We want to add a big brushless propeller motor to the range, for companies that build freight and rescue multirotors and fit our motors to their own aircraft. Plan on 1,200 a year. Each motor turns a 48 inch propeller: 25 kg of lift in hover, at 13 N m and 2,300 rpm, and 550 N at peak, at 29 N m and 3,400 rpm for up to a minute. Gusts can put a tilting moment of 60 N m on the propeller face. Supply is 24 lithium cells, 89 V nominal. Their controllers need no position sensor, but they do want a 10 k thermistor in the winding.

Keep it within 160 mm diameter, 80 mm from arm to propeller, and 3 kg without leads. The arm has a flat pad, 80 mm across, with eight M5 bolts on a 60 mm circle. Propellers come with twelve M4 bolts on 39 mm or four on 29.5 mm, reaching 6 to 10 mm in, and a 12 mm centring pin up to 6 mm long. Leads come out sideways near the arm, at least 150 mm long, with 6 mm bullet plugs. It flies in rain and dust from -20 to 40 °C. Bearings should last 5,000 hours in hover, and a technician must be able to take the rotor off with hand tools, no press.

Customers will pay about €650, so aim for a build cost under €320. We have the usual motor maker's shop: CNC lathes and mills, grinding, presses, sheet metal, moulding, printing and coil winding, with foundries, forges, toolmakers, heat treaters and platers nearby.

# The design

**What the propeller asks of the motor**

Hover takes 13 N m × 241 rad/s = 3.1 kW, and peak takes 29 × 356 = 10.3 kW. Lift pulls the rotor away from the arm with 550 N. The 60 N m tilting moment sizes the shaft and bearings, since the propeller's torque can go straight into the rotor without passing through them.

**Getting 29 N m into 80 mm of height**

1. **Direct drive, with the rotor outside.** A small fast motor with gears adds oil, wear and cost between motor and propeller. A direct-drive inner rotor loses on radius: within 160 mm, a 3 mm housing, 2.8 mm yoke and 14.2 mm teeth leave a gap radius of 60 mm. An outer rotor needs only 7.5 mm outside the core, so it could reach 72.5 mm, worth nearly half as much torque again per length.

2. **A wide, short core: 130 mm across, 30 mm long.** Peak shear at its surface is 29 / (2π × 0.065² × 0.03) = 36 kPa, and hover needs 16 kPa. A core of 100 × 50 mm gives about the same torque, but its extra 20 mm would make the motor 92 mm high. Outside the core come a 0.5 mm gap, 3 mm magnets and a 4 mm steel ring, which makes 145 mm.

3. **36 slots and 42 poles.** Many poles mean little flux in each, so the yoke can be 2.8 mm thick. With 14 poles it would need about three times that. The price is frequency: 21 × 3,400 / 60 = 1,190 Hz. That calls for 0.2 mm NO20 silicon steel, 146 sheets to a core.

4. **One 1.2 mm wire per branch.** Several thin strands would cut high-frequency loss, but a single strand is quicker to lay and serves the cost aim. Nine branches of four coils make three phases in delta, three branches in parallel in each. A branch is 3.9 m long: 0.0172 × 3.9 / 1.13 = 59 mΩ, so a phase has 20 mΩ. I estimate 50 rpm/V and 0.22 N m per ampere rms. At 3,400 rpm that is 68 V before losses, and about 79 V at peak torque, within the 89 V supply.

**Carrying lift and gusts**

5. **Lift passes through metal faces.** The hub pushes on the shaft's flange; an end plate behind the rear bearing passes the pull through that bearing to a shoulder in the base. Three M3 screws hold the plate. One alone would see 550 / 5.03 = 109 MPa from the lift.

6. **A 17 mm journal, two 6003 bearings.** Their centres are 40 mm apart, so the tilting moment loads each with 60 / 0.040 = 1,500 N. The journal, bored 10 mm, has a section modulus of 424 mm³, giving 142 MPa before any notch effect. A 15 mm journal with the same bore would see 226 MPa. Journal and 19 mm hub seat meet in a 4 mm radius instead of a sharp shoulder. The shaft is hardened 420 stainless steel.

7. **The bell slides off.** Both inner rings slide on the journal. The end plate draws hub, collar, inner rings and spacer against the flange with about 5 kN. This stack grows more than the shaft, so I estimate 7 kN at 80 °C: 7,000 / 3 / 5.03 = 464 MPa per screw. That is above the 450 MPa yield of ordinary A2-70 stainless, hence class 10.9 steel.

8. **One bearing locates, one floats.** An aluminium seat loosens as it warms, so the rear cover clamps the rear outer ring. The front outer ring slides under a wave washer's 100 N, and an O-ring stops it turning.

**Keeping magnets and core from slipping**

9. **Low stress from torque in each bond, with a stop behind it.** Peak torque asks 29 / 0.0685 / 42 = 10 N of each magnet's bond. Teeth on the cap space the magnets, and a rear rim traps them endways. Eight M2.5 screws carry the ring's torque at about 53 N each. The core's bond sees 604 N over 9,000 mm², or 0.07 MPa, with a 3 mm key as backup. In the cold the aluminium seat shrinks and pulls on this bond too, by an amount still to be worked out.

**Cooling an open motor in the rain**

10. **Air through the coils.** In hover the copper loses 3 × 34² × 0.020 = 69 W cold, and more when hot. A sealed shell would keep dust out but trap this heat. Sixteen vanes under the cap draw air in between the base's fins, past the coils and out through rim slots. Sealed bearings, a closed rear cover, a blind shaft bore, epoxy and varnish are there to keep water out.

11. **Leads under the rotor.** Three 8 AWG silicone leads and two thermistor wires pass a keyed grommet under a screwed clamp, which stays 0.5 mm clear of the arm's plane. Six uncut wire ends meet each lead in a crimp, bedded in epoxy between two spokes.

**Making 1,200 a year**

- Base, cap and cover: 6061-T6, turned from bar, with spokes, fins and vanes milled, then anodised. Casting tools are hard to repay at this volume, and the seats would still need machining.
- Flux ring: mild steel, turned from tube and electrocoated. Rear rim: aluminium tube, turned and anodised.
- Shaft: turned, milled, tapped, hardened and ground.
- Collar, spacer and end plate: 303 stainless, turned.
- Laminations: 175,200 a year, enough for a progressive die; laser cutting each sheet would be too slow.
- Lead clamp: milled from flat bar. Grommet: compression moulded silicone.
- Bought: magnets, bearings, washer, O-ring, key, screws, crimps, leads, plugs, sleeves, lacing cord, resins and thermistor.

**Assembly and service**

1. Stack and bake the sheets, coat them with epoxy, wind, fit the thermistor, lace.
2. Crimp the leads, pull-test and sleeve them, then varnish the core.
3. Lay the key in the base, bond the core on, leads first, and bed the splices.
4. Fit grommet, clamp and plugs.
5. Press in the rear bearing with retaining compound. From the front add spacer, wave washer, O-ring, front bearing and collar.
6. Screw ring to cap, bond in magnets and rim, screw in the shaft, balance.
7. Slide the bell on, holding it back against the magnets' pull. Hands alone could let it snap home and crush fingers, so three M4 × 60 screws, threaded to the head, go through the hub's outer propeller threads and bear on the base's tube, to let the bell down and to jack it off for service. Turn them by equal amounts. With the bell home, hub and gap take 15 mm of each; the other 45 mm lifts the magnets clear of the 30 mm core. Their tips are turned down to 3 mm, to miss the front bearing. A set is to go in the box with each motor, but isn't in the model yet. Take them out, then fit end plate and rear cover.

For service, take the propeller off the motor and the motor off the arm, undo cover and end plate, and jack the bell off with the three screws.

**Check against the brief**

- Diameter 160 mm: met, 145 mm. Height 80 mm: met, 72 mm.
- Mass 3 kg: met by estimate, 2.6 kg; to be weighed.
- 13 N m in hover, 29 N m for a minute: to be tested. At peak the cold copper loss is 3 × 76² × 0.020 = 350 W. Kept wholly in the 0.36 kg of copper, a minute of that would add about 150 °C, so core and air must take much of it. Iron and high-frequency losses come on top, so winding and magnet temperatures must be calculated before release.
- 3,400 rpm on 89 V: to be tested. The estimate at peak torque is 79 V, so nearly flat cells, at 3.3 V each, would leave no margin. The buyer must say how low the cells may be at peak; fewer turns per coil would win volts back.
- 550 N lift: to be tested for the whole path, together with tilt. Warm preload and lift put 464 + 550 / 3 / 5.03 = 500 MPa in each end plate screw, under class 10.9's 940 MPa yield.
- 60 N m tilt: to be tested. The fillet under the shaft's flange works hardest, at an estimated four fifths of its fatigue limit or a little less. How far tilt closes the 0.5 mm gap isn't calculated yet.
- Arm and propeller patterns: met. The M5 threads run 12 mm deep; the hub is 10.7 mm thick and takes 10 mm of bolt. The 12 mm centring bore is 6 mm deep, just enough for the longest pin, so its tolerance must only allow deeper.
- Leads 150 mm with bullet plugs: met, about 170 mm. The plugs aren't keyed, so swapping two reverses the motor. That could tip the aircraft over at take-off, so the leads are yellow, blue and black for U, V and W. Colour can't stop a swap, so the manual must also have the direction proved with the propeller off each time they are plugged in. The hazard stays open until the plugs get a keyed housing; customers must say whether they can take one.
- Thermistor: met, 10 k.
- Bearings 5,000 hours: to be tested; estimate 7,000.
- Rotor off with hand tools: met as far as the fits go, since the shaft slides out of both bearings. The force needed against the magnets' pull is to be tested. Replacing the rear bearing still means warming the base.
- Rain, dust, -20 to 40 °C: to be tested. There is no dust mesh, so grit can reach the 0.5 mm gap; the inlets need one, sized against the air it costs. The blackened flange screws need a rustproof finish.
- €320: not costed; quotes and machining times have yet to be gathered and added up. Bar and tube stock, single-strand winding and the lamination die serve it.

design.py (build123d, millimetres) builds the pieces and their assembly, and ends with product, the parts list, where each made piece names the folder of its shop programs. Its other words: bodies: what moves as one, the first standing still; joins: how the copies of a body hold; joints: a tree, each at 0 in the pose drawn; flexible: thin and springy; cables: drawn only; order: each copy with the way it comes from, and how far; show: about six seconds of the product at work; stands: false if it is held, hung or bolted down; mounted: what a wall, door or bench holds; part_of: the larger machine; in_place: wound, tied or threaded where it sits; carries: the load of its use; yearly: how many are made in a year; spec: the ratings, loads, sizes and flows of such a product; drives: what moves each axis; tools: tool points with their payload. Part 1 of 2:

FILE: design.py
"""Heavy-lift UAV outrunner motor: 130 x 30 stator, 36 slots, 42 poles, direct drive."""
from math import cos, hypot, radians, sin, sqrt, tan

from build123d import *


# Pieces on the axis are built along z, from the mounting face (z = 0) to the propeller face.
HEIGHT = 72
BELL_D = 145
BREAK = 0.3  # broken edges
LEAD_IN = 0.5

# Rotor cap
HUB_D, HUB_STEP, HUB_CHAMFER, HUB_FILLET = 58, 2, 0.7, 0.8
FACE_Z = HEIGHT - 3
BLEND_D = 90  # where the flat face starts to sweep up to the hub
EDGE_W, EDGE_H = 1.5, 0.6  # bevel round the face
VENTS, VENT_W, POST_W = 16, 6.8, 4.4
VENT_TOP = FACE_Z - 1.4
VANE_H = 6.3
CAP_UNDER = VENT_TOP - VANE_H
VENT_FLOOR = 58  # the slots are cut in pairs, in to this distance from the axis, along every second post
CAP_BORE, CAP_MOUTH = 129, 132
VANE_W, VANE_IN, VANE_OUT, VANE_CORNER = 3, 24, 64, 3.1  # fan vanes under the face
CROWN_H = 3  # teeth that space the magnets
PROP_THREAD, PROP_CSK = 4, 4.8  # the propeller's bolts may enter 6 to 10
PROP_CIRCLES = [(39, 12, 0), (29.5, 4, 45)]  # circle, holes, first angle

# Flux ring and rear rim
RING_TOP, RING_END, RING_BORE = 58.3, 22, 137
GROOVES, GROOVE_W, GROOVE_PITCH, GROOVE_D, GROOVE_Z = 13, 1.1, 2.35, 142, 52.2
RING_SCREWS, RING_SCREW_Z = 8, 55.5
RIM_W, RIM_SEAT_D, RIM_BORE, RIM_PLAY = 3, 141, 131.6, 0.06  # bonded like the magnets
SPIGOT_D = RING_BORE - 0.05  # H7/g6 in the ring

# Shaft
FLANGE_D, FLANGE_T, FLANGE_PLAY = 23.5, 3, 0.15
LOBES, LOBE_W, LOBE_SPAN, LOBE_CORNER, LOBE_ROOT = 4, 7.5, 31.3, 2, 1.6
FLANGE_PCD = 24
SHAFT_BORE, SHAFT_BORE_H, RECESS_D, RECESS_H = 12, 6, 14.4, 1
HOLLOW_D, HOLLOW_Z, DRILL_POINT = 10, 24, 140  # blind, so that no rain reaches the bearings
SHAFT_SEAT_D, SEAT_PLAY, CENTRE_D, CENTRE_H = 19, 0.02, 4.6, 4
# No groove or shoulder where the propeller bends the shaft: seat and journal meet in a ground blend
BLEND_R, BLEND_Z, FLANGE_FILLET = 4, 57.5, 0.5
# The end plate draws hub, collar, inner rings and spacer against the flange with about 5 kN
PLATE_D, PLATE_T, PLATE_PCD, PLATE_SCREWS, PLATE_DRAW = 22.5, 4, 11, 3, 0.5
PLATE_TAP_L, PLATE_DRILL_L = 7, 8.5

# Bearings: 6003, 17 x 35 x 10
BEARING_BORE, BEARING_D, BEARING_W = 17, 35, 10
REAR_BEARING_Z, FRONT_BEARING_Z = 7, 47
JOURNAL_D = BEARING_BORE - 0.01  # g5: the bell slides in and out of both bearings, whose inner rings are clamped
REAR_SEAT_D = BEARING_D - 0.02  # N7: this bearing takes the thrust; the cover clamps it, since the hot seat lets go
FRONT_SEAT_D = BEARING_D + 0.02  # H7: this outer ring slides, so the preload stays as the base warms
CORD_D, CORD_GROOVE_D, CORD_GROOVE_W = 1.5, 37.4, 2  # an O-ring, squeezed a fifth, keeps the sliding ring from turning
ABUTMENT_D, INNER_RING_D, SEAL_D = 31, 22.8, 30
WAVE_D, WAVE_BORE, WAVE_T, WAVE_GAP, WAVE_SQUEEZE = 34.5, 27.7, 0.4, 2, 0.4
SPACER_D, SPACER_PLAY = 20, 0.1
GUIDE_D, GUIDE_W, GUIDE_BACK = 30.4, 2, 3  # a flange keeps the spacer on the axis until the shaft comes
SPACER_L = FRONT_BEARING_Z - REAR_BEARING_Z - BEARING_W

# Stator core and magnets
SLOTS, POLES = 36, 42
CORE_D, CORE_BORE, CORE_L, CORE_Z = 130, 96, 30, 20
CORE_TOP = CORE_Z + CORE_L
SHEET_T, SHEETS = 0.2, 146  # bonding varnish fills the rest of the stack: 97 % is steel
STRIP = f"electrical steel NO20 to EN 10303, {SHEET_T} thick, with bonding varnish on both sides"
SHEET_PITCH = (CORE_L - SHEET_T) / (SHEETS - 1)
YOKE_R, TOOTH_W, SHOE_R, SHOE_W, SLOT_CORNER = 50.8, 4, 63.65, 8, 0.3
COAT_T = 0.2  # to 0.3, which leaves a slot's mouth 2.5 wide
KEY_D, KEY_L, KEY_ANGLE = 3, 12, 180  # under a tooth, where its notch takes least from the yoke
AIR_GAP, MAGNET_W, MAGNET_PLAY, BOND = 0.5, 8, 0.1, 0.03

# Winding: 36 coils of enamelled wire in nine branches of four, three branches in parallel to a phase, in delta
WIRE_D, ENAMEL_D, WIRE_PITCH = 1.2, 1.3, 1.32  # grade 2 enamel at its thickest
FIRST_TURN_R, INNER_TURNS, OUTER_TURNS = 51.8, 9, 3  # the wire still passes between the second layers of two coils
LEG = TOOTH_W / 2 + COAT_T + ENAMEL_D / 2  # from a tooth's middle to the wire beside it
NEST = sqrt(ENAMEL_D ** 2 - WIRE_PITCH ** 2 / 4)  # from layer to layer
CROSSING, END_R = 1.45, 1.5  # from wire to wire where they cross; bends in the links and ends
BRANCHES, PHASES, WINDING_ANGLE = 9, "UVW", 20
COILS = [(0, 1), (1, -1), (6, -1), (7, 1)]  # tooth and sense
LINK_Z, LINK_SLEEVE_D, LINK_SLEEVE_BORE = 12.7, 2, 1.35  # the link between two pairs of coils runs in a glass sleeve
PROBE_D, PROBE_L, PROBE_R, PROBE_ANGLE = 2.2, 8, 54.8, -45.2

# Tails: the wire ends of each terminal run on in one glass sleeve, laced to the coils, to a crimped splice
TAIL_DS = (3.2, 3.8, 4.5)  # over two, four and six wires
TAIL_Z, TAIL_UNDER, TAIL_PITCH, TAIL_BEND = 56.4, 53.3, 4.7, 13.6
TAIL_TURNS = [(-50, 90), (-38, 113), (-26, 133)]  # where U, V and W leave their lanes, from the exit, and their heading then
LACE_D, LACE_ANGLE, LACE_IN, LACE_OUT = 0.6, 25, 52.3, 61.5
SPLICE_X, SPLICE_PITCH, SPLICE_Z, SPLICE_D, SPLICE_L = 38, 8.6, 28.5, 7.4, 11  # they stand between two spokes
BED_R, BED_H = 33, 6

# Stator base
FOOT_D, FOOT_T, FOOT_PROUD = 75, 12, 3
MOUNT_PCD, MOUNT_HOLES, MOUNT_THREAD, MOUNT_CSK = 60, 8, 5, 5.8
FINS, FIN_W, FIN_D, FIN_TIP_Z, FIN_TOP, FIN_KNEE_D, FIN_ROOT_D = 16, 6, 137, 9, 14.5, 118, 77
ARCH_Z, ARCH_CORNER = 17, 3.2  # the gaps between the fins reach under the core's shoulder
TUBE_D, TUBE_TOP = 42, FRONT_BEARING_Z + BEARING_W
CORE_SEAT_D, CORE_SEAT_BORE, SHOULDER_D = CORE_BORE - 0.06, 92, 98
SPOKES, SPOKE_W, SPOKE_CORNER, SPOKE_ROOT_D = 8, 3, 5.2, TUBE_D + 1
CHANNEL_D, CHANNEL_Z, CHANNEL_STEP = 125, 9.9, 1  # room for the coils' ends and links
COVER_D, COVER_T, COVER_FLOOR, COVER_SEAT, COVER_PCD, COVER_SCREWS = 49, 3.3, 1.5, 4, 41.6, 6
COVER_PLAY, COVER_SPIGOT_D = 0.4, BEARING_D - 0.1
COVER_DRAW = 0.2  # the flange stays clear, so that the screws' 5 kN bear on the outer ring
COVER_TAP_L, COVER_DRILL_L = 5.5, 6.5

# Lead exit, with x pointing out along the leads
EXIT_ANGLE = -22.5
LEAD_D, LEAD_PITCH, LEAD_Z, LEAD_BEND = 6.3, 7, 6.5, 19.5  # 8 AWG silicone wire
LEAD_LANES = (-1, 0, 1)  # of U, V and W
LEAD_FINISHES = ("#d9b21c plastic", "#2b5ea8 plastic", "black rubber")  # yellow, blue and black tell U, V and W apart
LEAD_OUT, LEAD_SWEEP, LEAD_FREE = 75, 70, 140  # outside, the leads turn to the rear and run on: 170 from grommet to plug
PLUG_Y, PLUG_PITCH, CUP_D, CUP_L = 18, 16, 7.6, 9
SLEEVE_T, SLEEVE_NECK = 0.4, 4
SENSOR_D, SENSOR_Y, SENSOR_HOLE = 0.9, -12, 2
GROMMET_X, GROMMET_L, GROMMET_W, GROMMET_H = CHANNEL_D / 2, 5, 28, 8.4
GROMMET_SQUEEZE, GROMMET_CORNER = 1.6, 1
RIB_L, RIB_W, RIB_H = 18, 3, 1  # keys the grommet to the base against a pull on the leads
PAD_Z, CLAMP_WALL, CLAMP_EAR, CLAMP_W = 9.5, 1.8, 3, 7
CLAMP_X, CLAMP_SCREW_Y = 63.2, 18.7

# Screws: thread, head, length, key. All go in with medium-strength threadlocker.
FLANGE_SCREW = (3, 6, 10, 2)  # DIN 7991
RING_SCREW = (2.5, 4.7, 8, 2.4)  # ISO 14581, hexalobular T8
COVER_SCREW = (2.5, 5.6, 8, 1.5)  # ISO 10642
PLATE_SCREW = (3, 6.72, 10, 2)  # ISO 10642, steel 10.9: what they clamp grows more than the shaft as it warms
CLAMP_SCREW = (3, 5.5, 8, 2.5)  # ISO 4762
CLEARANCE = {2.5: 2.7, 3: 3.2}  # ISO 273, fine
PITCH = {2.5: 0.45, 3: 0.5, 4: 0.7, 5: 0.8}
SUNK = 0.05  # countersunk heads lie this far below the face
FLANGE_SUNK = 0.2  # those in the flange lie deeper, clear of the propeller's hub
FLANGE_LAND = 0.2  # a DIN 7991 M3 head is 1.7 high, with a plain rim over its cone
FLANGE_CSK_DROP = FLANGE_LAND + FLANGE_SUNK - SUNK  # a short counterbore leads down to the cone

UP = (Align.CENTER, Align.CENTER, Align.MIN)
DOWN = (Align.CENTER, Align.CENTER, Align.MAX)


def polar(r, angle, z=0):
    return Vector(r * cos(radians(angle)), r * sin(radians(angle)), z)


def sector(count, rib, r_in, r_out, corner, steps=1):
    """The opening between two parallel-sided ribs of a wheel with count ribs, about the x axis."""
    half = 180 / count * steps
    apex = rib / 2 / sin(radians(half))
    far = polar(2 * r_out, half)
    with BuildSketch() as opening:
        Polygon((apex, 0), (apex + far.X, -far.Y), (apex + far.X, far.Y), align=None)
        Circle(r_out, mode=Mode.INTERSECT)
        Circle(r_in, mode=Mode.SUBTRACT)
        fillet([v for v in opening.vertices() if abs(v.Y) > 0.1], corner)
    return opening.sketch


def vane_pocket():
    return sector(VENTS, VANE_W, VANE_IN, VANE_OUT, VANE_CORNER)


def flange_outline(play=0):
    with BuildSketch() as outline:
        Circle(FLANGE_D / 2 + play)
        for angle in (0, 90):
            RectangleRounded(LOBE_SPAN + 2 * play, LOBE_W + 2 * play, LOBE_CORNER + play, rotation=angle)
        roots = [v for v in outline.vertices() if abs(Vector(v).length - FLANGE_D / 2 - play) < 0.01]
        fillet(roots, LOBE_ROOT - play)
    return outline.sketch


def cap_face():
    """The cap's front from the hub's edge outward: points of the chamfer, fillet, sweep and bevel."""
    r, foot = HUB_D / 2, HEIGHT - HUB_STEP
    return [(r - HUB_CHAMFER, HEIGHT), (r, HEIGHT - HUB_CHAMFER), (r, foot + HUB_FILLET), (r + HUB_FILLET, foot),
            (BLEND_D / 2, FACE_Z), (BELL_D / 2 - EDGE_W, FACE_Z), (BELL_D / 2, FACE_Z - EDGE_H)]


SWEEP_H, SWEEP_W = HEIGHT - HUB_STEP - FACE_Z, (BLEND_D - HUB_D) / 2 - HUB_FILLET
SWEEP_R = (SWEEP_W ** 2 + SWEEP_H ** 2) / (2 * SWEEP_H)
CROWN_Z = CORE_TOP - CROWN_H


def cap_inside():
    """The cap's recess from the crown's tips inward."""
    step = (CAP_MOUTH - CAP_BORE) / 2
    return [(CAP_MOUTH / 2, CROWN_Z), (CAP_MOUTH / 2, CORE_TOP + 0.5), (CAP_BORE / 2, CORE_TOP + 0.5 + step),
            (CAP_BORE / 2, CAP_UNDER), (SHAFT_SEAT_D / 2 + BREAK, CAP_UNDER), (SHAFT_SEAT_D / 2, CAP_UNDER + BREAK)]


def vent_end(x):
    """How far a slot reaches from one post, at x along it: to the side of the next post."""
    return x * tan(radians(360 / VENTS)) - POST_W / 2 / cos(radians(360 / VENTS))


def vent(side):
    """The rim slot on one side of the post on the x axis."""
    with BuildPart() as slot:
        for x in (VENT_FLOOR, BELL_D / 2):
            with BuildSketch(Plane.YZ.offset(x)):
                with Locations((side * (vent_end(x) + POST_W / 2) / 2, VENT_TOP - VENT_W / 2)):
                    SlotOverall(vent_end(x) - POST_W / 2, VENT_W)
        loft(ruled=True)
    return slot.part


def make_rotor_cap():
    face, pocket_z, vents = cap_face(), HEIGHT - FLANGE_T, [vent(-1), vent(1)]
    with BuildPart() as cap:
        with BuildSketch(Plane.XZ):
            with BuildLine():
                Polyline(face[4], *face[5:], (BELL_D / 2, RING_TOP), (SPIGOT_D / 2, RING_TOP),
                         (SPIGOT_D / 2, CROWN_Z + LEAD_IN), (SPIGOT_D / 2 - LEAD_IN, CROWN_Z), *cap_inside(),
                         (SHAFT_SEAT_D / 2, HEIGHT), *face[:3])
                RadiusArc(face[2], face[3], -HUB_FILLET)
                RadiusArc(face[3], face[4], -SWEEP_R)
            make_face()
        revolve(axis=Axis.Z)
        # Fan vanes
        with BuildSketch(Plane.XY.offset(CAP_UNDER)):
            with PolarLocations(0, VENTS, 180 / VENTS):
                add(vane_pocket())
        extrude(amount=VANE_H, mode=Mode.SUBTRACT)
        # Rim slots
        with PolarLocations(0, VENTS // 2):
            add(vents, mode=Mode.SUBTRACT)
        # Crown of teeth between the magnets
        with BuildSketch(Plane.XY.offset(CROWN_Z)):
            with PolarLocations((CAP_MOUTH + RING_BORE) / 4, POLES):
                Rectangle(RING_BORE - CAP_MOUTH, MAGNET_W + MAGNET_PLAY)
        extrude(amount=CROWN_H, mode=Mode.SUBTRACT)
        # Pocket for the shaft's flange
        with BuildSketch(Plane.XY.offset(pocket_z)):
            add(flange_outline(FLANGE_PLAY))
        extrude(amount=FLANGE_T, mode=Mode.SUBTRACT)
        with Locations((0, 0, pocket_z)):
            CounterSinkHole(SHAFT_SEAT_D / 2, SHAFT_SEAT_D / 2 + FLANGE_FILLET, FLANGE_T, 90)
            with PolarLocations(FLANGE_PCD / 2, LOBES):
                Hole(FLANGE_SCREW[0] / 2)
        # Propeller threads: ISO metric M4, through the hub
        for pcd, count, first in PROP_CIRCLES:
            with Locations((0, 0, HEIGHT)), PolarLocations(pcd / 2, count, first):
                CounterSinkHole(PROP_THREAD / 2, PROP_CSK / 2, HEIGHT - CAP_UNDER, 90)
        # Threads for the ring
        with Locations(*ring_screw_places()):
            Cylinder(RING_SCREW[0] / 2, (BELL_D - CAP_BORE) / 2 + 1, align=DOWN, mode=Mode.SUBTRACT)
    return cap.part


def ring_screw_places(sunk=0):
    return [Rot(0, 0, 360 * k / RING_SCREWS) * Pos(BELL_D / 2 - sunk, 0, RING_SCREW_Z) * Rot(0, 90, 0) for k in range(RING_SCREWS)]


def groove_heights():
    return [GROOVE_Z - k * GROOVE_PITCH for k in range(GROOVES)]


def make_flux_ring():
    r, bore, seat = BELL_D / 2, RING_BORE / 2, (RIM_SEAT_D - RIM_PLAY) / 2
    with BuildPart() as ring:
        with BuildSketch(Plane.XZ):
            Polygon((bore + BREAK, CORE_Z), (seat - BREAK, CORE_Z), (seat, CORE_Z + BREAK), (seat, RING_END), (r, RING_END),
                    (r, RING_TOP), (bore + LEAD_IN, RING_TOP), (bore, RING_TOP - LEAD_IN), (bore, CORE_Z + BREAK), align=None)
            with Locations(*[(r, z) for z in groove_heights()]):
                Rectangle(BELL_D - GROOVE_D, GROOVE_W, mode=Mode.SUBTRACT)
        revolve(axis=Axis.Z)
        for place in ring_screw_places():
            with Locations(place):
                CounterSinkHole(CLEARANCE[RING_SCREW[0]] / 2, RING_SCREW[1] / 2 + SUNK, r - bore + 1, 90)
    return ring.part


RIM_Z = RING_END - RIM_W


def make_rear_rim():
    r, seat, bore = BELL_D / 2, RIM_SEAT_D / 2, RIM_BORE / 2
    with BuildPart() as rim:
        with BuildSketch(Plane.XZ):
            Polygon((bore, RIM_Z), (r - BREAK, RIM_Z), (r, RIM_Z + BREAK), (r, RING_END), (seat + BREAK, RING_END),
                    (seat, RING_END - BREAK), (seat, CORE_Z), (bore, CORE_Z), align=None)
        revolve(axis=Axis.Z)
    return rim.part


def make_magnet():
    with BuildPart() as magnet:
        with BuildSketch(Plane.XY.offset(CORE_Z)) as section:
            Circle(RING_BORE / 2 - BOND)
            Circle(CORE_D / 2 + AIR_GAP, mode=Mode.SUBTRACT)
            Rectangle(RING_BORE, MAGNET_W, align=(Align.MIN, Align.CENTER), mode=Mode.INTERSECT)
            chamfer(section.vertices(), 0.2)
        extrude(amount=CORE_L)
    return magnet.part


SHAFT_END, REAR_SHOULDER_Z = REAR_BEARING_Z + PLATE_DRAW, REAR_BEARING_Z + BEARING_W
SHAFT_STEP = (SHAFT_SEAT_D - SEAT_PLAY - JOURNAL_D) / 2
BLEND_TOP = BLEND_Z + sqrt(SHAFT_STEP * (2 * BLEND_R - SHAFT_STEP))
HOLLOW_TIP = HOLLOW_Z - HOLLOW_D / 2 / tan(radians(DRILL_POINT / 2))


def shaft_bore():
    """From the flange's face inward: recess, and the seat of the propeller's centring pin."""
    return [(RECESS_D / 2 + RECESS_H, HEIGHT), (RECESS_D / 2, HEIGHT - RECESS_H), (SHAFT_BORE / 2, HEIGHT - RECESS_H),
            (SHAFT_BORE / 2, HEIGHT - SHAFT_BORE_H)]


def make_shaft():
    journal, seat, under, thread = JOURNAL_D / 2, (SHAFT_SEAT_D - SEAT_PLAY) / 2, HEIGHT - FLANGE_T, PLATE_SCREW[0]
    with BuildPart() as shaft:
        with BuildSketch(Plane.XY.offset(under)):
            add(flange_outline())
        extrude(amount=FLANGE_T)
        with BuildSketch(Plane.XZ):
            with BuildLine():
                Polyline((seat + FLANGE_FILLET, under), (0, under), (0, SHAFT_END + CENTRE_H), (CENTRE_D / 2, SHAFT_END),
                         (journal - LEAD_IN, SHAFT_END), (journal, SHAFT_END + LEAD_IN), (journal, BLEND_Z))
                RadiusArc((journal, BLEND_Z), (seat, BLEND_TOP), BLEND_R)
                Line((seat, BLEND_TOP), (seat, under - FLANGE_FILLET))
                RadiusArc((seat, under - FLANGE_FILLET), (seat + FLANGE_FILLET, under), FLANGE_FILLET)
            make_face()
        revolve(axis=Axis.Z)
        # Stepped blind bore
        with BuildSketch(Plane.XZ):
            Polygon((0, HOLLOW_TIP), (0, HEIGHT), *shaft_bore(), (HOLLOW_D / 2, HEIGHT - SHAFT_BORE_H), (HOLLOW_D / 2, HOLLOW_Z), align=None)
        revolve(axis=Axis.Z, mode=Mode.SUBTRACT)
        with Locations((0, 0, HEIGHT - FLANGE_CSK_DROP)), PolarLocations(FLANGE_PCD / 2, LOBES):
            CounterSinkHole(CLEARANCE[FLANGE_SCREW[0]] / 2, FLANGE_SCREW[1] / 2 + SUNK, FLANGE_T, 90)
        # Threads for the end plate
        with Locations((0, 0, SHAFT_END)), PolarLocations(PLATE_PCD / 2, PLATE_SCREWS):
            Cylinder(thread / 2, PLATE_TAP_L, align=UP, mode=Mode.SUBTRACT)
            Cylinder((thread - PITCH[thread]) / 2, PLATE_DRILL_L, align=UP, mode=Mode.SUBTRACT)
    return shaft.part


PLATE_Z = REAR_BEARING_Z - PLATE_T


def rear_screw_places(pcd, count, z):
    return [Pos(polar(pcd / 2, 360 * k / count, z)) * Rot(180, 0, 0) for k in range(count)]


def make_end_plate():
    """Bears on the rear inner ring and carries the lift; any one of its screws would hold it."""
    with BuildPart() as plate:
        with Locations((0, 0, PLATE_Z)):
            Cylinder(PLATE_D / 2, PLATE_T, align=UP)
        chamfer(plate.edges().sort_by(Axis.Z)[0], BREAK)
        with Locations(*rear_screw_places(PLATE_PCD, PLATE_SCREWS, PLATE_Z)):
            CounterSinkHole(CLEARANCE[PLATE_SCREW[0]] / 2, PLATE_SCREW[1] / 2 + SUNK, PLATE_T, 90)
    return plate.part


COLLAR_L, COLLAR_BORE = CAP_UNDER - TUBE_TOP, SHAFT_SEAT_D + SPACER_PLAY


def make_hub_collar():
    """Bridges the shaft's blend, from the front inner ring to the hub."""
    with BuildPart() as collar:
        add(tube(PLATE_D, COLLAR_BORE, COLLAR_L))
        chamfer(collar.edges().filter_by(GeomType.CIRCLE).group_by(SortBy.RADIUS)[0], BREAK)
    return collar.part


def base_front():
    """The base's front from the fins' edge to the bearing's mouth."""
    seat, tube = CORE_SEAT_D / 2, TUBE_D / 2
    return [(FIN_D / 2, FIN_TOP), (SHOULDER_D / 2, FIN_TOP), (SHOULDER_D / 2, CORE_Z), (seat, CORE_Z), (seat, CORE_TOP - LEAD_IN),
            (seat - LEAD_IN, CORE_TOP), (tube, CORE_TOP), (tube, TUBE_TOP - BREAK), (tube - BREAK, TUBE_TOP)]


def front_seat():
    seat = FRONT_SEAT_D / 2
    return [(seat + LEAD_IN, TUBE_TOP), (seat, TUBE_TOP - LEAD_IN), (seat, WAVE_Z), (ABUTMENT_D / 2, WAVE_Z)]


def base_rear():
    """The base's rear from the foot's edge to the fins' edge."""
    return [(FOOT_D / 2 - LEAD_IN, 0), (FOOT_D / 2, LEAD_IN), (FOOT_D / 2, FOOT_PROUD), (FIN_KNEE_D / 2, FOOT_PROUD), (FIN_D / 2, FIN_TIP_Z)]


def spoke_pocket():
    return sector(SPOKES, SPOKE_W, SPOKE_ROOT_D / 2, CORE_SEAT_BORE / 2, SPOKE_CORNER)


def fin_gap(steps=1, r_out=FIN_D / 2 + 8):
    return sector(FINS, FIN_W, FIN_ROOT_D / 2, r_out, ARCH_CORNER, steps)


def fin_gap_angles():
    """All gaps but the two that open into one for the leads."""
    return [EXIT_ANGLE + (k + 0.5) * 360 / FINS for k in range(1, FINS - 1)]


WAVE_Z = FRONT_BEARING_Z - WAVE_GAP
CORD_Z = FRONT_BEARING_Z + BEARING_W / 2
RIB_X = GROMMET_X + GROMMET_L / 2
NOTCH_Z = LEAD_Z + GROMMET_H / 2
AT_EXIT = Rot(0, 0, EXIT_ANGLE)


def make_stator_base():
    seat, land, recess = REAR_SEAT_D / 2, ABUTMENT_D / 2, (COVER_D + COVER_PLAY) / 2
    thread = COVER_SCREW[0]
    with BuildPart() as base:
        with BuildSketch(Plane.XZ):
            Polygon((recess + BREAK, 0), *base_rear(), *base_front(), *front_seat(), (land, REAR_SHOULDER_Z),
                    (seat, REAR_SHOULDER_Z), (seat, COVER_SEAT + LEAD_IN),
                    (seat + LEAD_IN, COVER_SEAT), (recess, COVER_SEAT), (recess, BREAK), align=None)
            with Locations((0, CORD_Z)):
                Rectangle(CORD_GROOVE_D, CORD_GROOVE_W, mode=Mode.SUBTRACT)
        revolve(axis=Axis.Z)
        # Spokes
        with BuildSketch(Plane.XY.offset(FOOT_T)):
            with PolarLocations(0, SPOKES, 180 / SPOKES):
                add(spoke_pocket())
        extrude(amount=CORE_TOP - FOOT_T, mode=Mode.SUBTRACT)
        # Channel for the coils' ends
        with BuildSketch(Plane.XY.offset(CHANNEL_Z)):
            Circle(CHANNEL_D / 2)
            Circle(SHOULDER_D / 2, mode=Mode.SUBTRACT)
        extrude(amount=FIN_TOP - CHANNEL_Z, mode=Mode.SUBTRACT)
        with BuildSketch(Plane.XY.offset(FIN_TOP)):
            Circle(CHANNEL_D / 2 + CHANNEL_STEP)
            Circle(SHOULDER_D / 2, mode=Mode.SUBTRACT)
        extrude(amount=-CHANNEL_STEP, mode=Mode.SUBTRACT)
        # Fins, with the air inlets between them
        with BuildSketch():
            with Locations(*[Rot(0, 0, angle) for angle in fin_gap_angles()]):
                add(fin_gap())
            add(fin_gap(2, CHANNEL_D / 2), rotation=EXIT_ANGLE)
        extrude(amount=ARCH_Z, mode=Mode.SUBTRACT)
        # Bridge for the lead clamp
        with BuildSketch():
            add(fin_gap(2), rotation=EXIT_ANGLE)
        extrude(amount=PAD_Z, mode=Mode.SUBTRACT)
        with Locations(AT_EXIT * Pos(CLAMP_X, 0, 0)):
            Box(3 * CLAMP_W, GROMMET_W, NOTCH_Z, align=UP, mode=Mode.SUBTRACT)
            with GridLocations(0, 2 * CLAMP_SCREW_Y, 1, 2):
                Cylinder(CLAMP_SCREW[0] / 2, ARCH_Z, align=UP, mode=Mode.SUBTRACT)
        with BuildSketch(Plane.XY.offset(NOTCH_Z)):
            with Locations(AT_EXIT * Pos(RIB_X, 0)):
                SlotOverall(RIB_L, RIB_W, rotation=90)
        extrude(amount=RIB_H, mode=Mode.SUBTRACT)
        # Groove for the core's key
        with Locations(polar(CORE_BORE / 2, KEY_ANGLE, CORE_TOP)):
            Cylinder(KEY_D / 2 + BOND, KEY_L, align=DOWN, mode=Mode.SUBTRACT)
        # Threads: ISO metric M5 for the aircraft's arm, M2.5 for the cover
        with Locations(Rot(180, 0, 0)), PolarLocations(MOUNT_PCD / 2, MOUNT_HOLES, 180 / MOUNT_HOLES):
            CounterSinkHole(MOUNT_THREAD / 2, MOUNT_CSK / 2, FOOT_T, 90)
        with Locations((0, 0, COVER_SEAT)), PolarLocations(COVER_PCD / 2, COVER_SCREWS):
            Cylinder(thread / 2, COVER_TAP_L, align=UP, mode=Mode.SUBTRACT)
            Cylinder((thread - PITCH[thread]) / 2, COVER_DRILL_L, align=UP, mode=Mode.SUBTRACT)
    return base.part


def slot_corners(coat=0):
    """One side of a stator slot about the x axis, from its floor out past the shoe."""
    side, shoe, under = TOOTH_W / 2 + coat, SHOE_W / 2 + coat, SHOE_R - coat
    beside_tooth = [(sqrt((YOKE_R + coat) ** 2 - side ** 2), side), (under, side), (under, shoe), (CORE_D / 2 + 1, shoe)]
    return [Vector(p).rotate(Axis.Z, -180 / SLOTS) for p in beside_tooth]


def core_outline(bore, outside, coat=0):
    corners = slot_corners(coat)
    with BuildSketch() as slot:
        Polygon(*corners, *[(p.X, -p.Y) for p in reversed(corners)], align=None)
        if not coat:
            fillet([v for v in slot.vertices() if abs(v.Y) > abs(corners[0].Y) - 0.01], SLOT_CORNER)
    with BuildSketch() as outline:
        Circle(outside / 2)
        Circle(bore / 2, mode=Mode.SUBTRACT)
        with PolarLocations(0, SLOTS, 180 / SLOTS):
            add(slot.sketch, mode=Mode.SUBTRACT)
    return outline.sketch


def make_lamination():
    with BuildPart() as sheet:
        with BuildSketch():
            add(core_outline(CORE_BORE, CORE_D))
            with Locations(polar(CORE_BORE / 2, KEY_ANGLE)):
                Circle(KEY_D / 2 + BOND, mode=Mode.SUBTRACT)
        extrude(amount=SHEET_T)
    return sheet.part


def make_core_insulation():
    """Epoxy fused on the slots and on both ends of the stack; the bore and key notch stay bare, and the tooth tips get only varnish."""
    with BuildPart() as coat:
        with BuildSketch(Plane.XY.offset(CORE_Z - COAT_T)):
            add(core_outline(SHOULDER_D + 2 * COAT_T, CORE_D - 2 * COAT_T, COAT_T))
            with Locations(polar(CORE_BORE / 2, KEY_ANGLE)):
                Circle(KEY_D / 2 + COAT_T, mode=Mode.SUBTRACT)
        extrude(amount=CORE_L + 2 * COAT_T)
        with BuildSketch(Plane.XY.offset(CORE_Z)):
            add(core_outline(CORE_BORE, CORE_D))
        extrude(amount=CORE_L, mode=Mode.SUBTRACT)
    return coat.part


def lane_radius(terminal):
    return hypot(FIRST_TURN_R, LEG) + (terminal % len(PHASES) - 1) * TAIL_PITCH


def branch_legs():
    """Each pass through a slot, as (tooth, layer, place). The flyer lays out and back; the first and last coil lack half a turn."""
    turns = [(0, k) for k in range(INNER_TURNS)] + [(1, INNER_TURNS - 1.5 - k) for k in range(OUTER_TURNS)]
    return [(tooth, layer, Vector(FIRST_TURN_R + k * WIRE_PITCH, side * (LEG + layer * NEST)).rotate(Axis.Z, tooth * 360 / SLOTS))
            for tooth, sense in COILS for layer, k in turns for side in (sense, -sense)][1:-1]


def at_height(place, z):
    return Vector(place.X, place.Y, z)


def bent_wire(corners):
    """Straights and arcs through (point, bend radius), from the first point to the last."""
    points, here, edges = [point for point, _ in corners], corners[0][0], []
    for before, (corner, radius), after in zip(points, corners[1:], points[2:]):
        first, then = (corner - before).normalized(), (after - corner).normalized()
        reach = radius * tan(radians(first.get_angle(then) / 2))
        if (corner - first * reach - here).length > 0.01:
            edges.append(Edge.make_line(here, corner - first * reach))
        edges.append(Edge.make_tangent_arc(corner - first * reach, first, corner + then * reach))
        here = corner + then * reach
    return Wire([*edges, Edge.make_line(here, points[-1])])


def winding_path(phase):
    """One branch, from its own terminal's tail to that of the phase before. Its ends lie in front, its links behind."""
    legs = branch_legs()

    def wire_end(place, terminal):
        lane = place.normalized() * lane_radius(terminal)
        bends = int((lane - place).length / END_R)  # two take it under the other lanes
        return [*[(at_height(p, TAIL_UNDER), END_R) for p in [place, lane][:bends]], (at_height(lane, TAIL_Z), 0)]

    corners = wire_end(legs[0][2], phase)[::-1]
    for k, ((tooth, layer, a), (next_tooth, next_layer, b)) in enumerate(zip(legs, legs[1:])):
        radius = (b - a).length / 2
        if k % 2:  # in front, the layers nest
            crown = CORE_TOP + COAT_T + radius
        elif next_tooth == tooth:  # behind, the wire climbs over the first layer, and the second layer over that
            crown = CORE_Z - COAT_T - LEG - (layer + next_layer) * CROSSING
        else:  # on to the next coil
            crown, radius = CORE_Z - COAT_T - LEG - CROSSING if next_tooth == tooth + 1 else LINK_Z, END_R
        corners += [(at_height(p, crown), radius) for p in (a, b)]
    return bent_wire(corners + wire_end(legs[-1][2], phase - 1)), Plane(corners[0][0], z_dir=(0, 0, -1))


def winding(phase):
    path, start = winding_path(phase)
    with BuildPart() as branch:
        with BuildSketch(start):
            Circle(WIRE_D / 2)
        sweep(path=path)
    return branch.part


def make_winding_u():
    return winding(0)


def make_winding_v():
    return winding(1)


def make_winding_w():
    return winding(2)


def link_ends():
    legs = branch_legs()
    return [at_height(place, LINK_Z) for _, _, place in legs[len(legs) // 2 - 1:len(legs) // 2 + 1]]


def make_link_sleeve():
    a, b = link_ends()
    with BuildPart() as sleeve:
        with BuildSketch(Plane(a, z_dir=b - a).offset(END_R)):
            Circle(LINK_SLEEVE_D / 2)
            Circle(LINK_SLEEVE_BORE / 2, mode=Mode.SUBTRACT)
        extrude(amount=(b - a).length - 2 * END_R)
    return sleeve.part


def make_lacing():
    """Runs twice through one slot, and draws the tails in front and a link behind onto the coils."""
    hug, low = (TAIL_DS[-1] + LACE_D) / 2, LINK_Z - (LINK_SLEEVE_D + LACE_D) / 2
    inner = lane_radius(0) - hug
    corners = [(LACE_IN, low), (LACE_OUT, low), (LACE_OUT, TAIL_Z + hug), (inner, TAIL_Z + hug), (inner, TAIL_Z - hug), (LACE_IN, TAIL_Z - hug)]
    with BuildPart() as lacing:
        with BuildLine(Plane.XZ) as loop:
            FilletPolyline(*corners, radius=LINK_SLEEVE_D / 2, close=True)
        with BuildSketch(Plane((LACE_OUT, 0, CORE_Z))):
            Circle(LACE_D / 2)
        sweep(path=loop.wire())
    return lacing.part


def make_splice_bed():
    """Holds the sleeved splices apart and to the base as the motor shakes."""
    with BuildPart() as bed:
        with BuildSketch(Plane.XY.offset(SPLICE_Z + (SPLICE_L - BED_H) / 2)):
            add(sector(SPOKES, SPOKE_W + 2 * BOND, BED_R, CORE_SEAT_BORE / 2 - BOND, SPOKE_CORNER))
            with Locations((SPLICE_X, 0)), GridLocations(0, SPLICE_PITCH, 1, len(PHASES)):
                Circle(SPLICE_D / 2 + SLEEVE_T + 2 * BOND, mode=Mode.SUBTRACT)
        extrude(amount=BED_H)
    return bed.part


SPACER_BORE, GUIDE_TOP = BEARING_BORE + SPACER_PLAY, SPACER_L - GUIDE_BACK


def make_inner_spacer():
    r, bore, guide = SPACER_D / 2, SPACER_BORE / 2, GUIDE_D / 2
    with BuildPart() as spacer:
        with BuildSketch(Plane.XZ):
            Polygon((bore + BREAK, 0), (r, 0), (r, GUIDE_TOP - GUIDE_W), (guide - LEAD_IN, GUIDE_TOP - GUIDE_W), (guide, GUIDE_TOP - GUIDE_W + LEAD_IN),
                    (guide, GUIDE_TOP), (r, GUIDE_TOP), (r, SPACER_L), (bore + BREAK, SPACER_L), (bore, SPACER_L - BREAK), (bore, BREAK), align=None)
        revolve(axis=Axis.Z)
    return spacer.part


COVER_BACK = COVER_SEAT - COVER_DRAW
COVER_Z = COVER_BACK - COVER_T


def make_rear_cover():
    """Its spigot clamps the rear outer ring against the base's shoulder, and its floor shuts the end plate in."""
    r, spigot, top, floor = COVER_D / 2, COVER_SPIGOT_D / 2, REAR_BEARING_Z, COVER_Z + COVER_FLOOR
    with BuildPart() as cover:
        with BuildSketch(Plane.XZ):
            Polygon((0, COVER_Z), (r - BREAK, COVER_Z), (r, COVER_Z + BREAK), (r, COVER_BACK), (spigot, COVER_BACK),
                    (spigot, top - BREAK), (spigot - BREAK, top), (ABUTMENT_D / 2, top), (ABUTMENT_D / 2, floor), (0, floor), align=None)
        revolve(axis=Axis.Z)
        with Locations(*rear_screw_places(COVER_PCD, COVER_SCREWS, COVER_Z)):
            CounterSinkHole(CLEARANCE[COVER_SCREW[0]] / 2, COVER_SCREW[1] / 2 + SUNK, COVER_T, 90)
    return cover.part


SADDLE_H = PAD_Z - LEAD_Z + GROMMET_H / 2
CLAMP_H, CLAMP_L = SADDLE_H + CLAMP_WALL, 2 * CLAMP_SCREW_Y + CLAMP_W


def make_lead_clamp():
    """A saddle over the grommet; z = 0 is the face that bears on the base."""
    with BuildPart() as clamp:
        with BuildSketch():
            SlotOverall(CLAMP_L, CLAMP_W)
        extrude(amount=CLAMP_EAR)
        Box(GROMMET_W + 2 * CLAMP_WALL, CLAMP_W, CLAMP_H, align=UP)
        Box(GROMMET_W, CLAMP_W, SADDLE_H, align=UP, mode=Mode.SUBTRACT)
        with GridLocations(2 * CLAMP_SCREW_Y, 0, 2, 1):
            Hole(CLEARANCE[CLAMP_SCREW[0]] / 2)
    return clamp.part


def make_grommet():
    """Drawn free: clamp and base squeeze it onto the leads, which run along z."""
    with BuildPart() as grommet:
        with BuildSketch():
            RectangleRounded(GROMMET_W, GROMMET_H + GROMMET_SQUEEZE, GROMMET_CORNER)
            with GridLocations(LEAD_PITCH, 0, len(PHASES), 1):
                Circle(LEAD_D / 2, mode=Mode.SUBTRACT)
            with Locations((SENSOR_Y, 0)):
                Circle(SENSOR_HOLE / 2, mode=Mode.SUBTRACT)
        extrude(amount=GROMMET_L)
        with BuildSketch(Plane.XZ.offset(-(GROMMET_H + GROMMET_SQUEEZE) / 2)):
            with Locations((0, GROMMET_L / 2)):
                SlotOverall(RIB_L, RIB_W)
        extrude(amount=-RIB_H)
    return grommet.part


# Bought pieces

def countersunk_screw(d, head, length, key, land=0, lobed=False):
    cone, tip = (head - d) / 2, d / 10
    rim = [(head / 2, -land), (head / 2, 0)] if land else [(head / 2, 0)]
    with BuildPart() as screw:
        with BuildSketch(Plane.XZ):
            Polygon((0, -length), (d / 2 - tip, -length), (d / 2, tip - length), (d / 2, -land - cone), *rim, (0, 0), align=None)
        revolve(axis=Axis.Z)
        with BuildSketch():
            if lobed:
                Circle(key / 2)
                with PolarLocations(0.55 * key, 6):
                    Circle(0.19 * key, mode=Mode.SUBTRACT)
            else:
                RegularPolygon(key / 2, 6, major_radius=False)
        extrude(amount=-0.4 * d, mode=Mode.SUBTRACT)
    return screw.part


def make_flange_screw():
    return countersunk_screw(*FLANGE_SCREW, FLANGE_LAND)


def make_ring_screw():
    return countersunk_screw(*RING_SCREW, lobed=True)


def make_cover_screw():
    return countersunk_screw(*COVER_SCREW)


def make_plate_screw():
    return countersunk_screw(*PLATE_SCREW)


def make_clamp_screw():
    d, head, length, key = CLAMP_SCREW
    with BuildPart() as screw:
        Cylinder(head / 2, d, align=UP)
        Cylinder(d / 2, length, align=DOWN)
        chamfer([screw.edges().sort_by(Axis.Z)[k] for k in (0, -1)], d / 10)
        with BuildSketch(Plane.XY.offset(d)):
            RegularPolygon(key / 2, 6, major_radius=False)
        extrude(amount=-d / 2, mode=Mode.SUBTRACT)
    return screw.part


def tube(outside, bore, length):
    with BuildPart() as ring:
        Cylinder(outside / 2, length, align=UP)
        Hole(bore / 2)
    return ring.part


def make_bearing_inner_ring():
    return tube(INNER_RING_D, BEARING_BORE, BEARING_W)


def make_bearing_outer_ring():
    """With the balls, the cage and both seals."""
    with BuildPart() as ring:
        add(tube(BEARING_D, INNER_RING_D + 0.4, BEARING_W))
        chamfer(ring.edges().filter_by(GeomType.CIRCLE).group_by(SortBy.RADIUS)[-1], BREAK)
        with Locations((0, 0, 0), (0, 0, BEARING_W)):
            Cylinder(SEAL_D / 2, 2 * BREAK, mode=Mode.SUBTRACT)
    return ring.part


def make_o_ring():
    with BuildPart() as ring:
        Torus((BEARING_D + CORD_D) / 2, CORD_D / 2)
    return ring.part


def make_wave_washer():
    # Its three waves stand 4.6 high when free; here they are only a little higher than their gap
    swing = (WAVE_GAP + WAVE_SQUEEZE - WAVE_T) / 2
    rims = [Edge.make_spline([polar(d / 2, a, (WAVE_GAP - WAVE_T) / 2 + swing * cos(radians(3 * a))) for a in range(0, 360, 10)], periodic=True)
            for d in (WAVE_BORE, WAVE_D)]
    with BuildPart() as washer:
        add(Solid.extrude(Face.make_surface_from_curves(*rims), (0, 0, WAVE_T)))
    return washer.part


def make_core_key():
    with BuildPart() as pin:
        Cylinder(KEY_D / 2, KEY_L, align=UP)
        chamfer(pin.edges().filter_by(GeomType.CIRCLE), KEY_D / 10)
    return pin.part


def make_splice():
    """Six bared wires from the front and the lead from behind overlap through the whole barrel, and are crimped in one stroke."""
    # The barrel and the strands crimped in it are one solid
    with BuildPart() as splice:
        Cylinder(SPLICE_D / 2, SPLICE_L, align=UP)
        chamfer(splice.edges().filter_by(GeomType.CIRCLE), BREAK)
    return splice.part


def shrunk_sleeve(inside):
    with BuildPart() as sleeve:
        with BuildSketch(Plane.XZ):
            Polygon(*[(r + SLEEVE_T, z) for r, z in inside], *reversed(inside), align=None)
        revolve(axis=Axis.Z)
    return sleeve.part


def lead_neck():
    return [(LEAD_D / 2 + 0.1, -SLEEVE_NECK), (LEAD_D / 2 + 0.1, -SLEEVE_NECK / 2)]


def make_splice_sleeve():
    """Shrunk over the barrel, the lead's insulation and the tail's sleeve."""
    barrel, tail = SPLICE_D / 2 + BOND, TAIL_DS[-1] / 2 + 0.2
    return shrunk_sleeve([*lead_neck(), (barrel, 0), (barrel, SPLICE_L), (tail, SPLICE_L + SLEEVE_NECK / 2), (tail, SPLICE_L + SLEEVE_NECK)])


def make_bullet_plug():
    """6 mm bullet along z, from its solder cup to its tip. The three aren't keyed: swapping two reverses the motor."""
    with BuildPart() as plug:
        with BuildSketch(Plane.XZ):
            Polygon((0, 0), (CUP_D / 2, 0), (CUP_D / 2, CUP_L), (2.5, CUP_L), (2.5, 10.5), (3, 11.5), (3, 19), (2.2, 20), (0, 20), align=None)
        revolve(axis=Axis.Z)
        with Locations((0, 0, 20)), PolarLocations(0, 2, 0, 180):
            Box(6, 0.4, 7, align=DOWN, mode=Mode.SUBTRACT)
    return plug.part


def make_plug_sleeve():
    """Shrunk over the plug's solder cup and the end of its lead."""
    return shrunk_sleeve([*lead_neck(), (CUP_D / 2 + BOND, 0), (CUP_D / 2 + BOND, CUP_L)])


def make_thermistor():
    with BuildPart() as probe:
        Cylinder(PROBE_D / 2, PROBE_L, align=UP)
        fillet(probe.edges().sort_by(Axis.Z)[-1], PROBE_D / 3)
    return probe.part


def make_sensor_plug():
    """JST XHP-2 housing along z, with its finger flange and two keying ribs."""
    with BuildPart() as plug:
        Box(5.7, 4.1, 7.5, align=UP)
        Box(7.3, 4.8, 0.8, align=UP)
        with Locations((0, 2.05, 0)), GridLocations(3.5, 0, 2, 1):
            Box(0.8, 1.4, 6, align=UP)
        with Locations((0, 0, 7.5)), GridLocations(2.5, 0, 2, 1):
            Box(1, 1, 4, align=DOWN, mode=Mode.SUBTRACT)
    return plug.part


# Places

MOTOR = Location((0, HEIGHT, BELL_D / 2), (90, 0, 0))  # the axis lies level, the hub faces -y
EXIT = MOTOR * AT_EXIT
OUTWARD = Location(Plane.YZ)  # turns a piece's z along the leads
SWEPT = EXIT * Pos(LEAD_OUT, 0, LEAD_Z - LEAD_BEND) * Rot(0, LEAD_SWEEP, 0) * Pos(0, 0, LEAD_BEND)
PLUGS = SWEPT * Pos(LEAD_FREE, 0, 0)


def up(z):
    return MOTOR * Pos(0, 0, z)


def round_axis(count, first=0, z=0):
    return [up(z) * Rot(0, 0, first + 360 * k / count) for k in range(count)]


def splice_places():
    return [EXIT * Pos(SPLICE_X, lane * SPLICE_PITCH, SPLICE_Z) for lane in LEAD_LANES]


def plug_places():
    return [PLUGS * Pos(0, PLUG_Y + lane * PLUG_PITCH, 0) * OUTWARD for lane in LEAD_LANES]

BRANCH_PLACES = round_axis(BRANCHES, WINDING_ANGLE)
LACED = [k for k in range(BRANCHES) if k != 7]  # over the remaining link the tails turn in to their splices


if __name__ == "__main__":
    lamination, magnet = make_lamination(), make_magnet()
    winding_u, winding_v, winding_w = make_winding_u(), make_winding_v(), make_winding_w()
    inner_ring, outer_ring = make_bearing_inner_ring(), make_bearing_outer_ring()
    flange_screw, ring_screw = make_flange_screw(), make_ring_screw()
    cover_screw, plate_screw, clamp_screw = make_cover_screw(), make_plate_screw(), make_clamp_screw()
    splice, splice_sleeve, bullet, sleeve = make_splice(), make_splice_sleeve(), make_bullet_plug(), make_plug_sleeve()
    link_sleeve, lacing = make_link_sleeve(), make_lacing()
    assembly = Compound(children=[
        MOTOR * make_stator_base(),  # Stator base-1
        MOTOR * Pos(polar(CORE_BORE / 2, KEY_ANGLE, CORE_TOP - KEY_L)) * make_core_key(),  # Core key-1
        *[up(CORE_Z + k * SHEET_PITCH) * lamination for k in range(SHEETS)],  # Lamination
        MOTOR * make_core_insulation(),  # Core insulation-1
        *[place * winding_u for place in BRANCH_PLACES[0::3]],  # Winding U
        *[place * winding_v for place in BRANCH_PLACES[1::3]],  # Winding V
        *[place * winding_w for place in BRANCH_PLACES[2::3]],  # Winding W
        *[place * link_sleeve for place in BRANCH_PLACES],  # Link sleeve
        *[BRANCH_PLACES[k] * Rot(0, 0, LACE_ANGLE) * lacing for k in LACED],  # Lacing
        MOTOR * Pos(polar(PROBE_R, PROBE_ANGLE, CORE_Z)) * make_thermistor(),  # Thermistor-1
        *[place * splice for place in splice_places()],  # Splice
        *[place * splice_sleeve for place in splice_places()],  # Splice sleeve
        EXIT * make_splice_bed(),  # Splice bed-1
        EXIT * Pos(GROMMET_X, 0, LEAD_Z) * OUTWARD * make_grommet(),  # Grommet-1
        EXIT * Pos(CLAMP_X, 0, PAD_Z) * Rot(180, 0, 90) * make_lead_clamp(),  # Lead clamp-1
        *[EXIT * Pos(CLAMP_X, side * CLAMP_SCREW_Y, PAD_Z - CLAMP_EAR) * Rot(180, 0, 0) * clamp_screw for side in (-1, 1)],  # Clamp screw
        *[place * bullet for place in plug_places()],  # Bullet plug
        *[place * sleeve for place in plug_places()],  # Plug sleeve
        PLUGS * Pos(0, SENSOR_Y, 0) * OUTWARD * make_sensor_plug(),  # Sensor plug-1
        *[up(z) * outer_ring for z in (REAR_BEARING_Z, FRONT_BEARING_Z)],  # Bearing outer ring
        *[up(z) * inner_ring for z in (REAR_BEARING_Z, FRONT_BEARING_Z)],  # Bearing inner ring
        up(REAR_SHOULDER_Z) * make_inner_spacer(),  # Inner spacer-1
        up(WAVE_Z) * make_wave_washer(),  # Wave washer-1
        up(CORD_Z) * make_o_ring(),  # O-ring-1
        MOTOR * make_rotor_cap(),  # Rotor cap-1
        MOTOR * make_flux_ring(),  # Flux ring-1
        *[MOTOR * place * ring_screw for place in ring_screw_places(SUNK)],  # Ring screw
        *[place * magnet for place in round_axis(POLES)[0::2]],  # North magnet
        *[place * magnet for place in round_axis(POLES)[1::2]],  # South magnet
        MOTOR * make_rear_rim(),  # Rear rim-1
        MOTOR * make_shaft(),  # Shaft-1
        *[place * Pos(FLANGE_PCD / 2, 0) * flange_screw for place in round_axis(LOBES, z=HEIGHT - FLANGE_SUNK)],  # Flange screw
        up(TUBE_TOP) * make_hub_collar(),  # Hub collar-1
        MOTOR * make_end_plate(),  # End plate-1
        *[MOTOR * place * plate_screw for place in rear_screw_places(PLATE_PCD, PLATE_SCREWS, PLATE_Z + SUNK)],  # Plate screw
        MOTOR * make_rear_cover(),  # Rear cover-1
        *[MOTOR * place * cover_screw for place in rear_screw_places(COVER_PCD, COVER_SCREWS, COVER_Z + SUNK)],  # Cover screw
    ])


def copies(piece, count):
    return [f"{piece}-{k + 1}" for k in range(count)]


def point(place, *xyz):
    return [round(v, 3) for v in (place * Pos(*xyz)).position]


def way(place, *xyz):
    return [round(b - a, 4) for a, b in zip(place.position, (place * Pos(*xyz)).position)]


def through(place, *stations):
    return [["stator", point(place, *at), way(place, *heading)] for at, heading in stations]


OUT, BACK = (1, 0, 0), (0, 0, -1)


def quarter_bend(corner, first, then, radius):
    """Stations at the start, middle and end of a right-angled bend."""
    corner, first, then = Vector(corner), Vector(first), Vector(then)
    middle = corner + (then - first) * radius * (1 - sqrt(0.5))
    return [(corner - first * radius, first), (middle, (first + then).normalized()), (corner + then * radius, then)]


def tails(terminal):
    """Three lengths round the coils' front. Each starts at a slot where two more wire ends join it; the last turns down to the splice."""
    r, step, (leave, heading) = lane_radius(terminal), 360 // BRANCHES, TAIL_TURNS[terminal]
    slots = [WINDING_ANGLE - 180 / SLOTS + k * step - EXIT_ANGLE for k in range(terminal, BRANCHES, len(PHASES))]
    starts = sorted((angle + step / 2) % 360 - step / 2 for angle in slots)
    lengths = []
    for a, b in zip(starts, [*starts[1:], 360 + leave]):
        count = 1 + int((b - a) // 30)
        lengths.append([(polar(r, angle, TAIL_Z), polar(1, angle + 90)) for angle in [a + (b - a) * k / count for k in range(count + 1)]])
    y = LEAD_LANES[terminal] * SPLICE_PITCH
    lengths[-1] += [*quarter_bend((SPLICE_X, y, TAIL_Z), polar(1, heading), BACK, TAIL_BEND), ((SPLICE_X, y, SPLICE_Z + SPLICE_L), BACK)]
    return [{"d": d, "finish": "white plastic", "through": through(EXIT, *stations)} for d, stations in zip(TAIL_DS, lengths)]


def outside(y, plug_y):
    """From the grommet to a plug."""
    return [*through(EXIT, ((GROMMET_X, y, LEAD_Z), OUT), ((LEAD_OUT, y, LEAD_Z), OUT)), *through(SWEPT, ((0, y, 0), OUT)),
            *through(PLUGS, ((-2 * SLEEVE_NECK, plug_y, 0), OUT), ((0, plug_y, 0), OUT))]


def phase_lead(terminal):
    """From its splice down between two spokes, under the core's seat and out through the grommet."""
    lane = LEAD_LANES[terminal]
    start, middle, end = quarter_bend((SPLICE_X, 0, LEAD_Z), BACK, OUT, LEAD_BEND)
    wide, narrow = Vector(0, lane * SPLICE_PITCH), Vector(0, lane * LEAD_PITCH)
    inside = [(wide + (SPLICE_X, 0, SPLICE_Z), BACK), (wide + start[0], BACK),
              ((wide + narrow) / 2 + middle[0], (narrow - wide) / LEAD_BEND + middle[1]), (narrow + end[0], OUT)]
    return {"d": LEAD_D, "finish": LEAD_FINISHES[terminal], "through": [*through(EXIT, *inside), *outside(lane * LEAD_PITCH, PLUG_Y + lane * PLUG_PITCH)]}


def sensor_wire(side):
    """Down from the thermistor, along the channel's floor into the leads' opening, and out through the grommet."""
    apart, bend = side * SENSOR_D * 0.55, 3.5 * SENSOR_D
    r, low = PROBE_R - apart, CHANNEL_Z + SENSOR_D
    return {"d": SENSOR_D, "finish": "white plastic", "through": [
        *through(MOTOR * Rot(0, 0, PROBE_ANGLE), ((r, 0, CORE_Z), BACK), *quarter_bend((r, 0, low), BACK, (0, 1, 0), bend)),
        *outside(SENSOR_Y + apart, SENSOR_Y + side * 1.25)]}


def screw_thread(d, head, length, key, land=0):
    return [{"male": True, "d": d, "pitch": PITCH[d], "from": [0, 0, (d - head) / 2 - land], "to": [0, 0, -length]}]


def made(folder, material, finish):
    return {"folder": folder, "material": material, "finish": finish}


def put(names, heading, travel):
    return {"put": names, "from": heading, "travel": travel}


FRONT, REAR = way(MOTOR, 0, 0, 1), way(MOTOR, 0, 0, -1)
ALUMINIUM, SILVER, ENAMEL = "aluminium 6061-T6", "anodised aluminium", "copper"
sheets = copies("Lamination", SHEETS)
windings = [f"Winding {PHASES[k % 3]}-{k // 3 + 1}" for k in range(BRANCHES)]
link_sleeves, lacings = copies("Link sleeve", BRANCHES), copies("Lacing", len(LACED))
magnets = copies("North magnet", POLES // 2) + copies("South magnet", POLES // 2)
splices, splice_sleeves = copies("Splice", 3), copies("Splice sleeve", 3)
bullets, sleeves = copies("Bullet plug", 3), copies("Plug sleeve", 3)
plate_screws = copies("Plate screw", PLATE_SCREWS)
ring_screws, flange_screws = copies("Ring screw", RING_SCREWS), copies("Flange screw", LOBES)

product = {
    "name": "Heavy-lift UAV outrunner motor 13030",
    "yearly": 1200,
    "pieces": {
        "Stator base": made("stator_base", ALUMINIUM, SILVER),
        "Rotor cap": made("rotor_cap", ALUMINIUM, SILVER),
        # The black is an electrocoat, and the magnets' adhesive covers the masked bore
        "Flux ring": made("flux_ring", "mild steel S235", "#333335 paint"),
        "Rear rim": made("rear_rim", ALUMINIUM, SILVER),
        "Shaft": made("shaft", "stainless steel 420", "stainless steel"),
        "Lamination": {**made("lamination", "electrical steel M270-35A", "steel"), "stock": STRIP},
        # Each is 3.9 m of pliable class 200 enamelled wire, which a flyer winds onto the teeth; the enamel isn't drawn
        **{f"Winding {phase}": {**made(f"winding_{phase.lower()}", "copper", ENAMEL), "flexible": True} for phase in PHASES},
        "Hub collar": made("hub_collar", "stainless steel 303", "stainless steel"),
        "End plate": made("end_plate", "stainless steel 303", "stainless steel"),
        "Inner spacer": made("inner_spacer", "stainless steel 303", "stainless steel"),
        "Rear cover": made("rear_cover", ALUMINIUM, SILVER),
        "Lead clamp": made("lead_clamp", ALUMINIUM, SILVER),
        "Grommet": made("grommet", "silicone", "black rubber"),
        # Only the resins are bought: the maker fuses the powder on the core and pipes the paste round the splices
        "Splice bed": {"bought": "epoxy resin paste, class H", "material": "epoxy resin", "finish": "grey plastic", "grams": 1.8},
        "Core insulation": {"bought": "epoxy resin powder for slot insulation, class H", "material": "epoxy resin", "finish": "#3f7d3a plastic", "grams": 13},
        **{f"{pole} magnet": {"bought": f"NdFeB N45SH arc magnet 30 x 8 x 3, {pole.lower()} pole inward", "material": "neodymium", "finish": "nickel", "grams": 5.3}
           for pole in ("North", "South")},
        # Sealed 6003-2RS with C3 clearance
        "Bearing outer ring": {"bought": "BEARING 6003"},
        "Bearing inner ring": {"bought": "BEARING 6003"},
        "Wave washer": {"bought": "bearing preload wave washer for a 35 bore, 34.5 x 27.7 x 0.4, free height 4.6, 100 N at 2", "material": "spring steel", "finish": "blackened steel", "flexible": True},
        "O-ring": {"bought": f"ORING {BEARING_D}x{CORD_D}", "material": "rubber FKM"},
        "Core key": {"bought": f"ISO2338 {KEY_D}x{KEY_L}"},
        "Flange screw": {"bought": "countersunk socket screw DIN 7991 M3 x 10, 10.9", "material": "steel", "finish": "blackened steel", "threads": screw_thread(*FLANGE_SCREW, FLANGE_LAND)},
        "Ring screw": {"bought": "countersunk hexalobular screw ISO 14581 M2.5 x 8, A2", "material": "stainless steel", "finish": "stainless steel", "threads": screw_thread(*RING_SCREW)},
        "Cover screw": {"bought": "ISO10642 M2.5x8", "material": "stainless steel", "finish": "stainless steel"},
        "Plate screw": {"bought": "ISO10642 M3x10 10.9", "material": "steel", "finish": "zinc steel"},
        "Clamp screw": {"bought": "ISO4762 M3x8", "material": "stainless steel", "finish": "stainless steel"},
        "Link sleeve": {"bought": "silicone-coated glass braid sleeving, class H, 2 x 39", "material": "glass fabric", "finish": "white plastic", "grams": 0.1},
        "Lacing": {"bought": "aramid lacing cord 0.6", "material": "aramid cord", "finish": "#d8c66a plastic", "grams": 0.1},
        "Splice": {"bought": "parallel crimp splice terminal DIN 46341 A, 16 mm2", "material": "copper", "finish": "tin", "grams": 4},
        "Splice sleeve": {"bought": "adhesive-lined heat-shrink sleeve 9.5 x 19", "material": "polyolefin", "finish": "black plastic", "grams": 0.3, "flexible": True},
        "Bullet plug": {"bought": "6 mm bullet plug, 140 A", "material": "brass", "finish": "gold", "grams": 4},
        "Plug sleeve": {"bought": "adhesive-lined heat-shrink sleeve 9.5 x 13", "material": "polyolefin", "finish": "black plastic", "grams": 0.2},
        "Thermistor": {"bought": "NTC thermistor probe 10 k, 2.2 x 8, 200 C", "material": "glass", "finish": "black plastic", "grams": 0.1},
        "Sensor plug": {"bought": "JST XH 2-pole keyed plug", "material": "PA6", "finish": "white plastic", "grams": 0.3},
    },
    "bodies": {
        "stator": ["Stator base-1"],
        "rotor": ["Rotor cap-1", "Flux ring-1", "Rear rim-1", "Shaft-1", *magnets, *ring_screws, *flange_screws,
                  *copies("Bearing inner ring", 2), "Inner spacer-1", "Hub collar-1", "End plate-1", *plate_screws],
    },
    "joins": [
        *[[a, b, "glue"] for a, b in zip(sheets, sheets[1:])],  # the strip's varnish, baked under pressure
        *[[sheet, "Stator base-1", "glue"] for sheet in (sheets[0], sheets[SHEETS // 2])],
        ["Core key-1", "Stator base-1", "glue"],
        *[["Core insulation-1", sheet, "glue"] for sheet in (sheets[0], sheets[-1])],
        *[[name, "Core insulation-1", "glue"] for name in windings],  # impregnating varnish
        *[[sleeve, name, "glue"] for sleeve, name in zip(link_sleeves, windings)],  # the same varnish
        *[[lacing, link_sleeves[k], "tie"] for lacing, k in zip(lacings, LACED)],
        *[[sleeve, splice, "glue"] for sleeve, splice in zip(splice_sleeves, splices)],
        *[["Splice bed-1", name, "glue"] for name in ("Stator base-1", *splice_sleeves)],
        ["Thermistor-1", "Winding V-3", "glue"],
        # The front outer ring has no join: it slides in its seat, and its balls hold it against the wave washer.
        ["Bearing outer ring-1", "Stator base-1", "press"],
        *[[name, "Flux ring-1", "glue"] for name in magnets],
        ["Rear rim-1", "Flux ring-1", "glue"],
        *[[sleeve, bullet, "glue"] for sleeve, bullet in zip(sleeves, bullets)],
    ],
    "joints": [{"name": "spin", "type": "hinge", "on": "stator", "moves": "rotor", "at": point(MOTOR, 0, 0, CORE_Z + CORE_L / 2), "axis": FRONT}],
    # 50 rpm/V and 0.22 N m/A rms: 58 A rated, 132 A for a minute; peak torque at 3400 rpm takes 79 V between the leads.
    # A 48 inch propeller asks 12.7 N m for 25 kg at 2300 rpm, and 28.6 N m for 550 N at 3400 rpm.
    "drives": [{"joint": "spin", "by": ["Winding U-1", "North magnet-1"], "rated": 13, "peak": 29, "speed": 3400 * 6, "brake": False}],
    # The payload is the propeller's lift in hover, which pulls along the axis
    "tools": [{"on": "Rotor cap-1", "at": point(MOTOR, 0, 0, HEIGHT), "payload_kg": 25}],
    "carries": [{"on": ["Rotor cap-1"], "newtons": 550, "way": FRONT}],
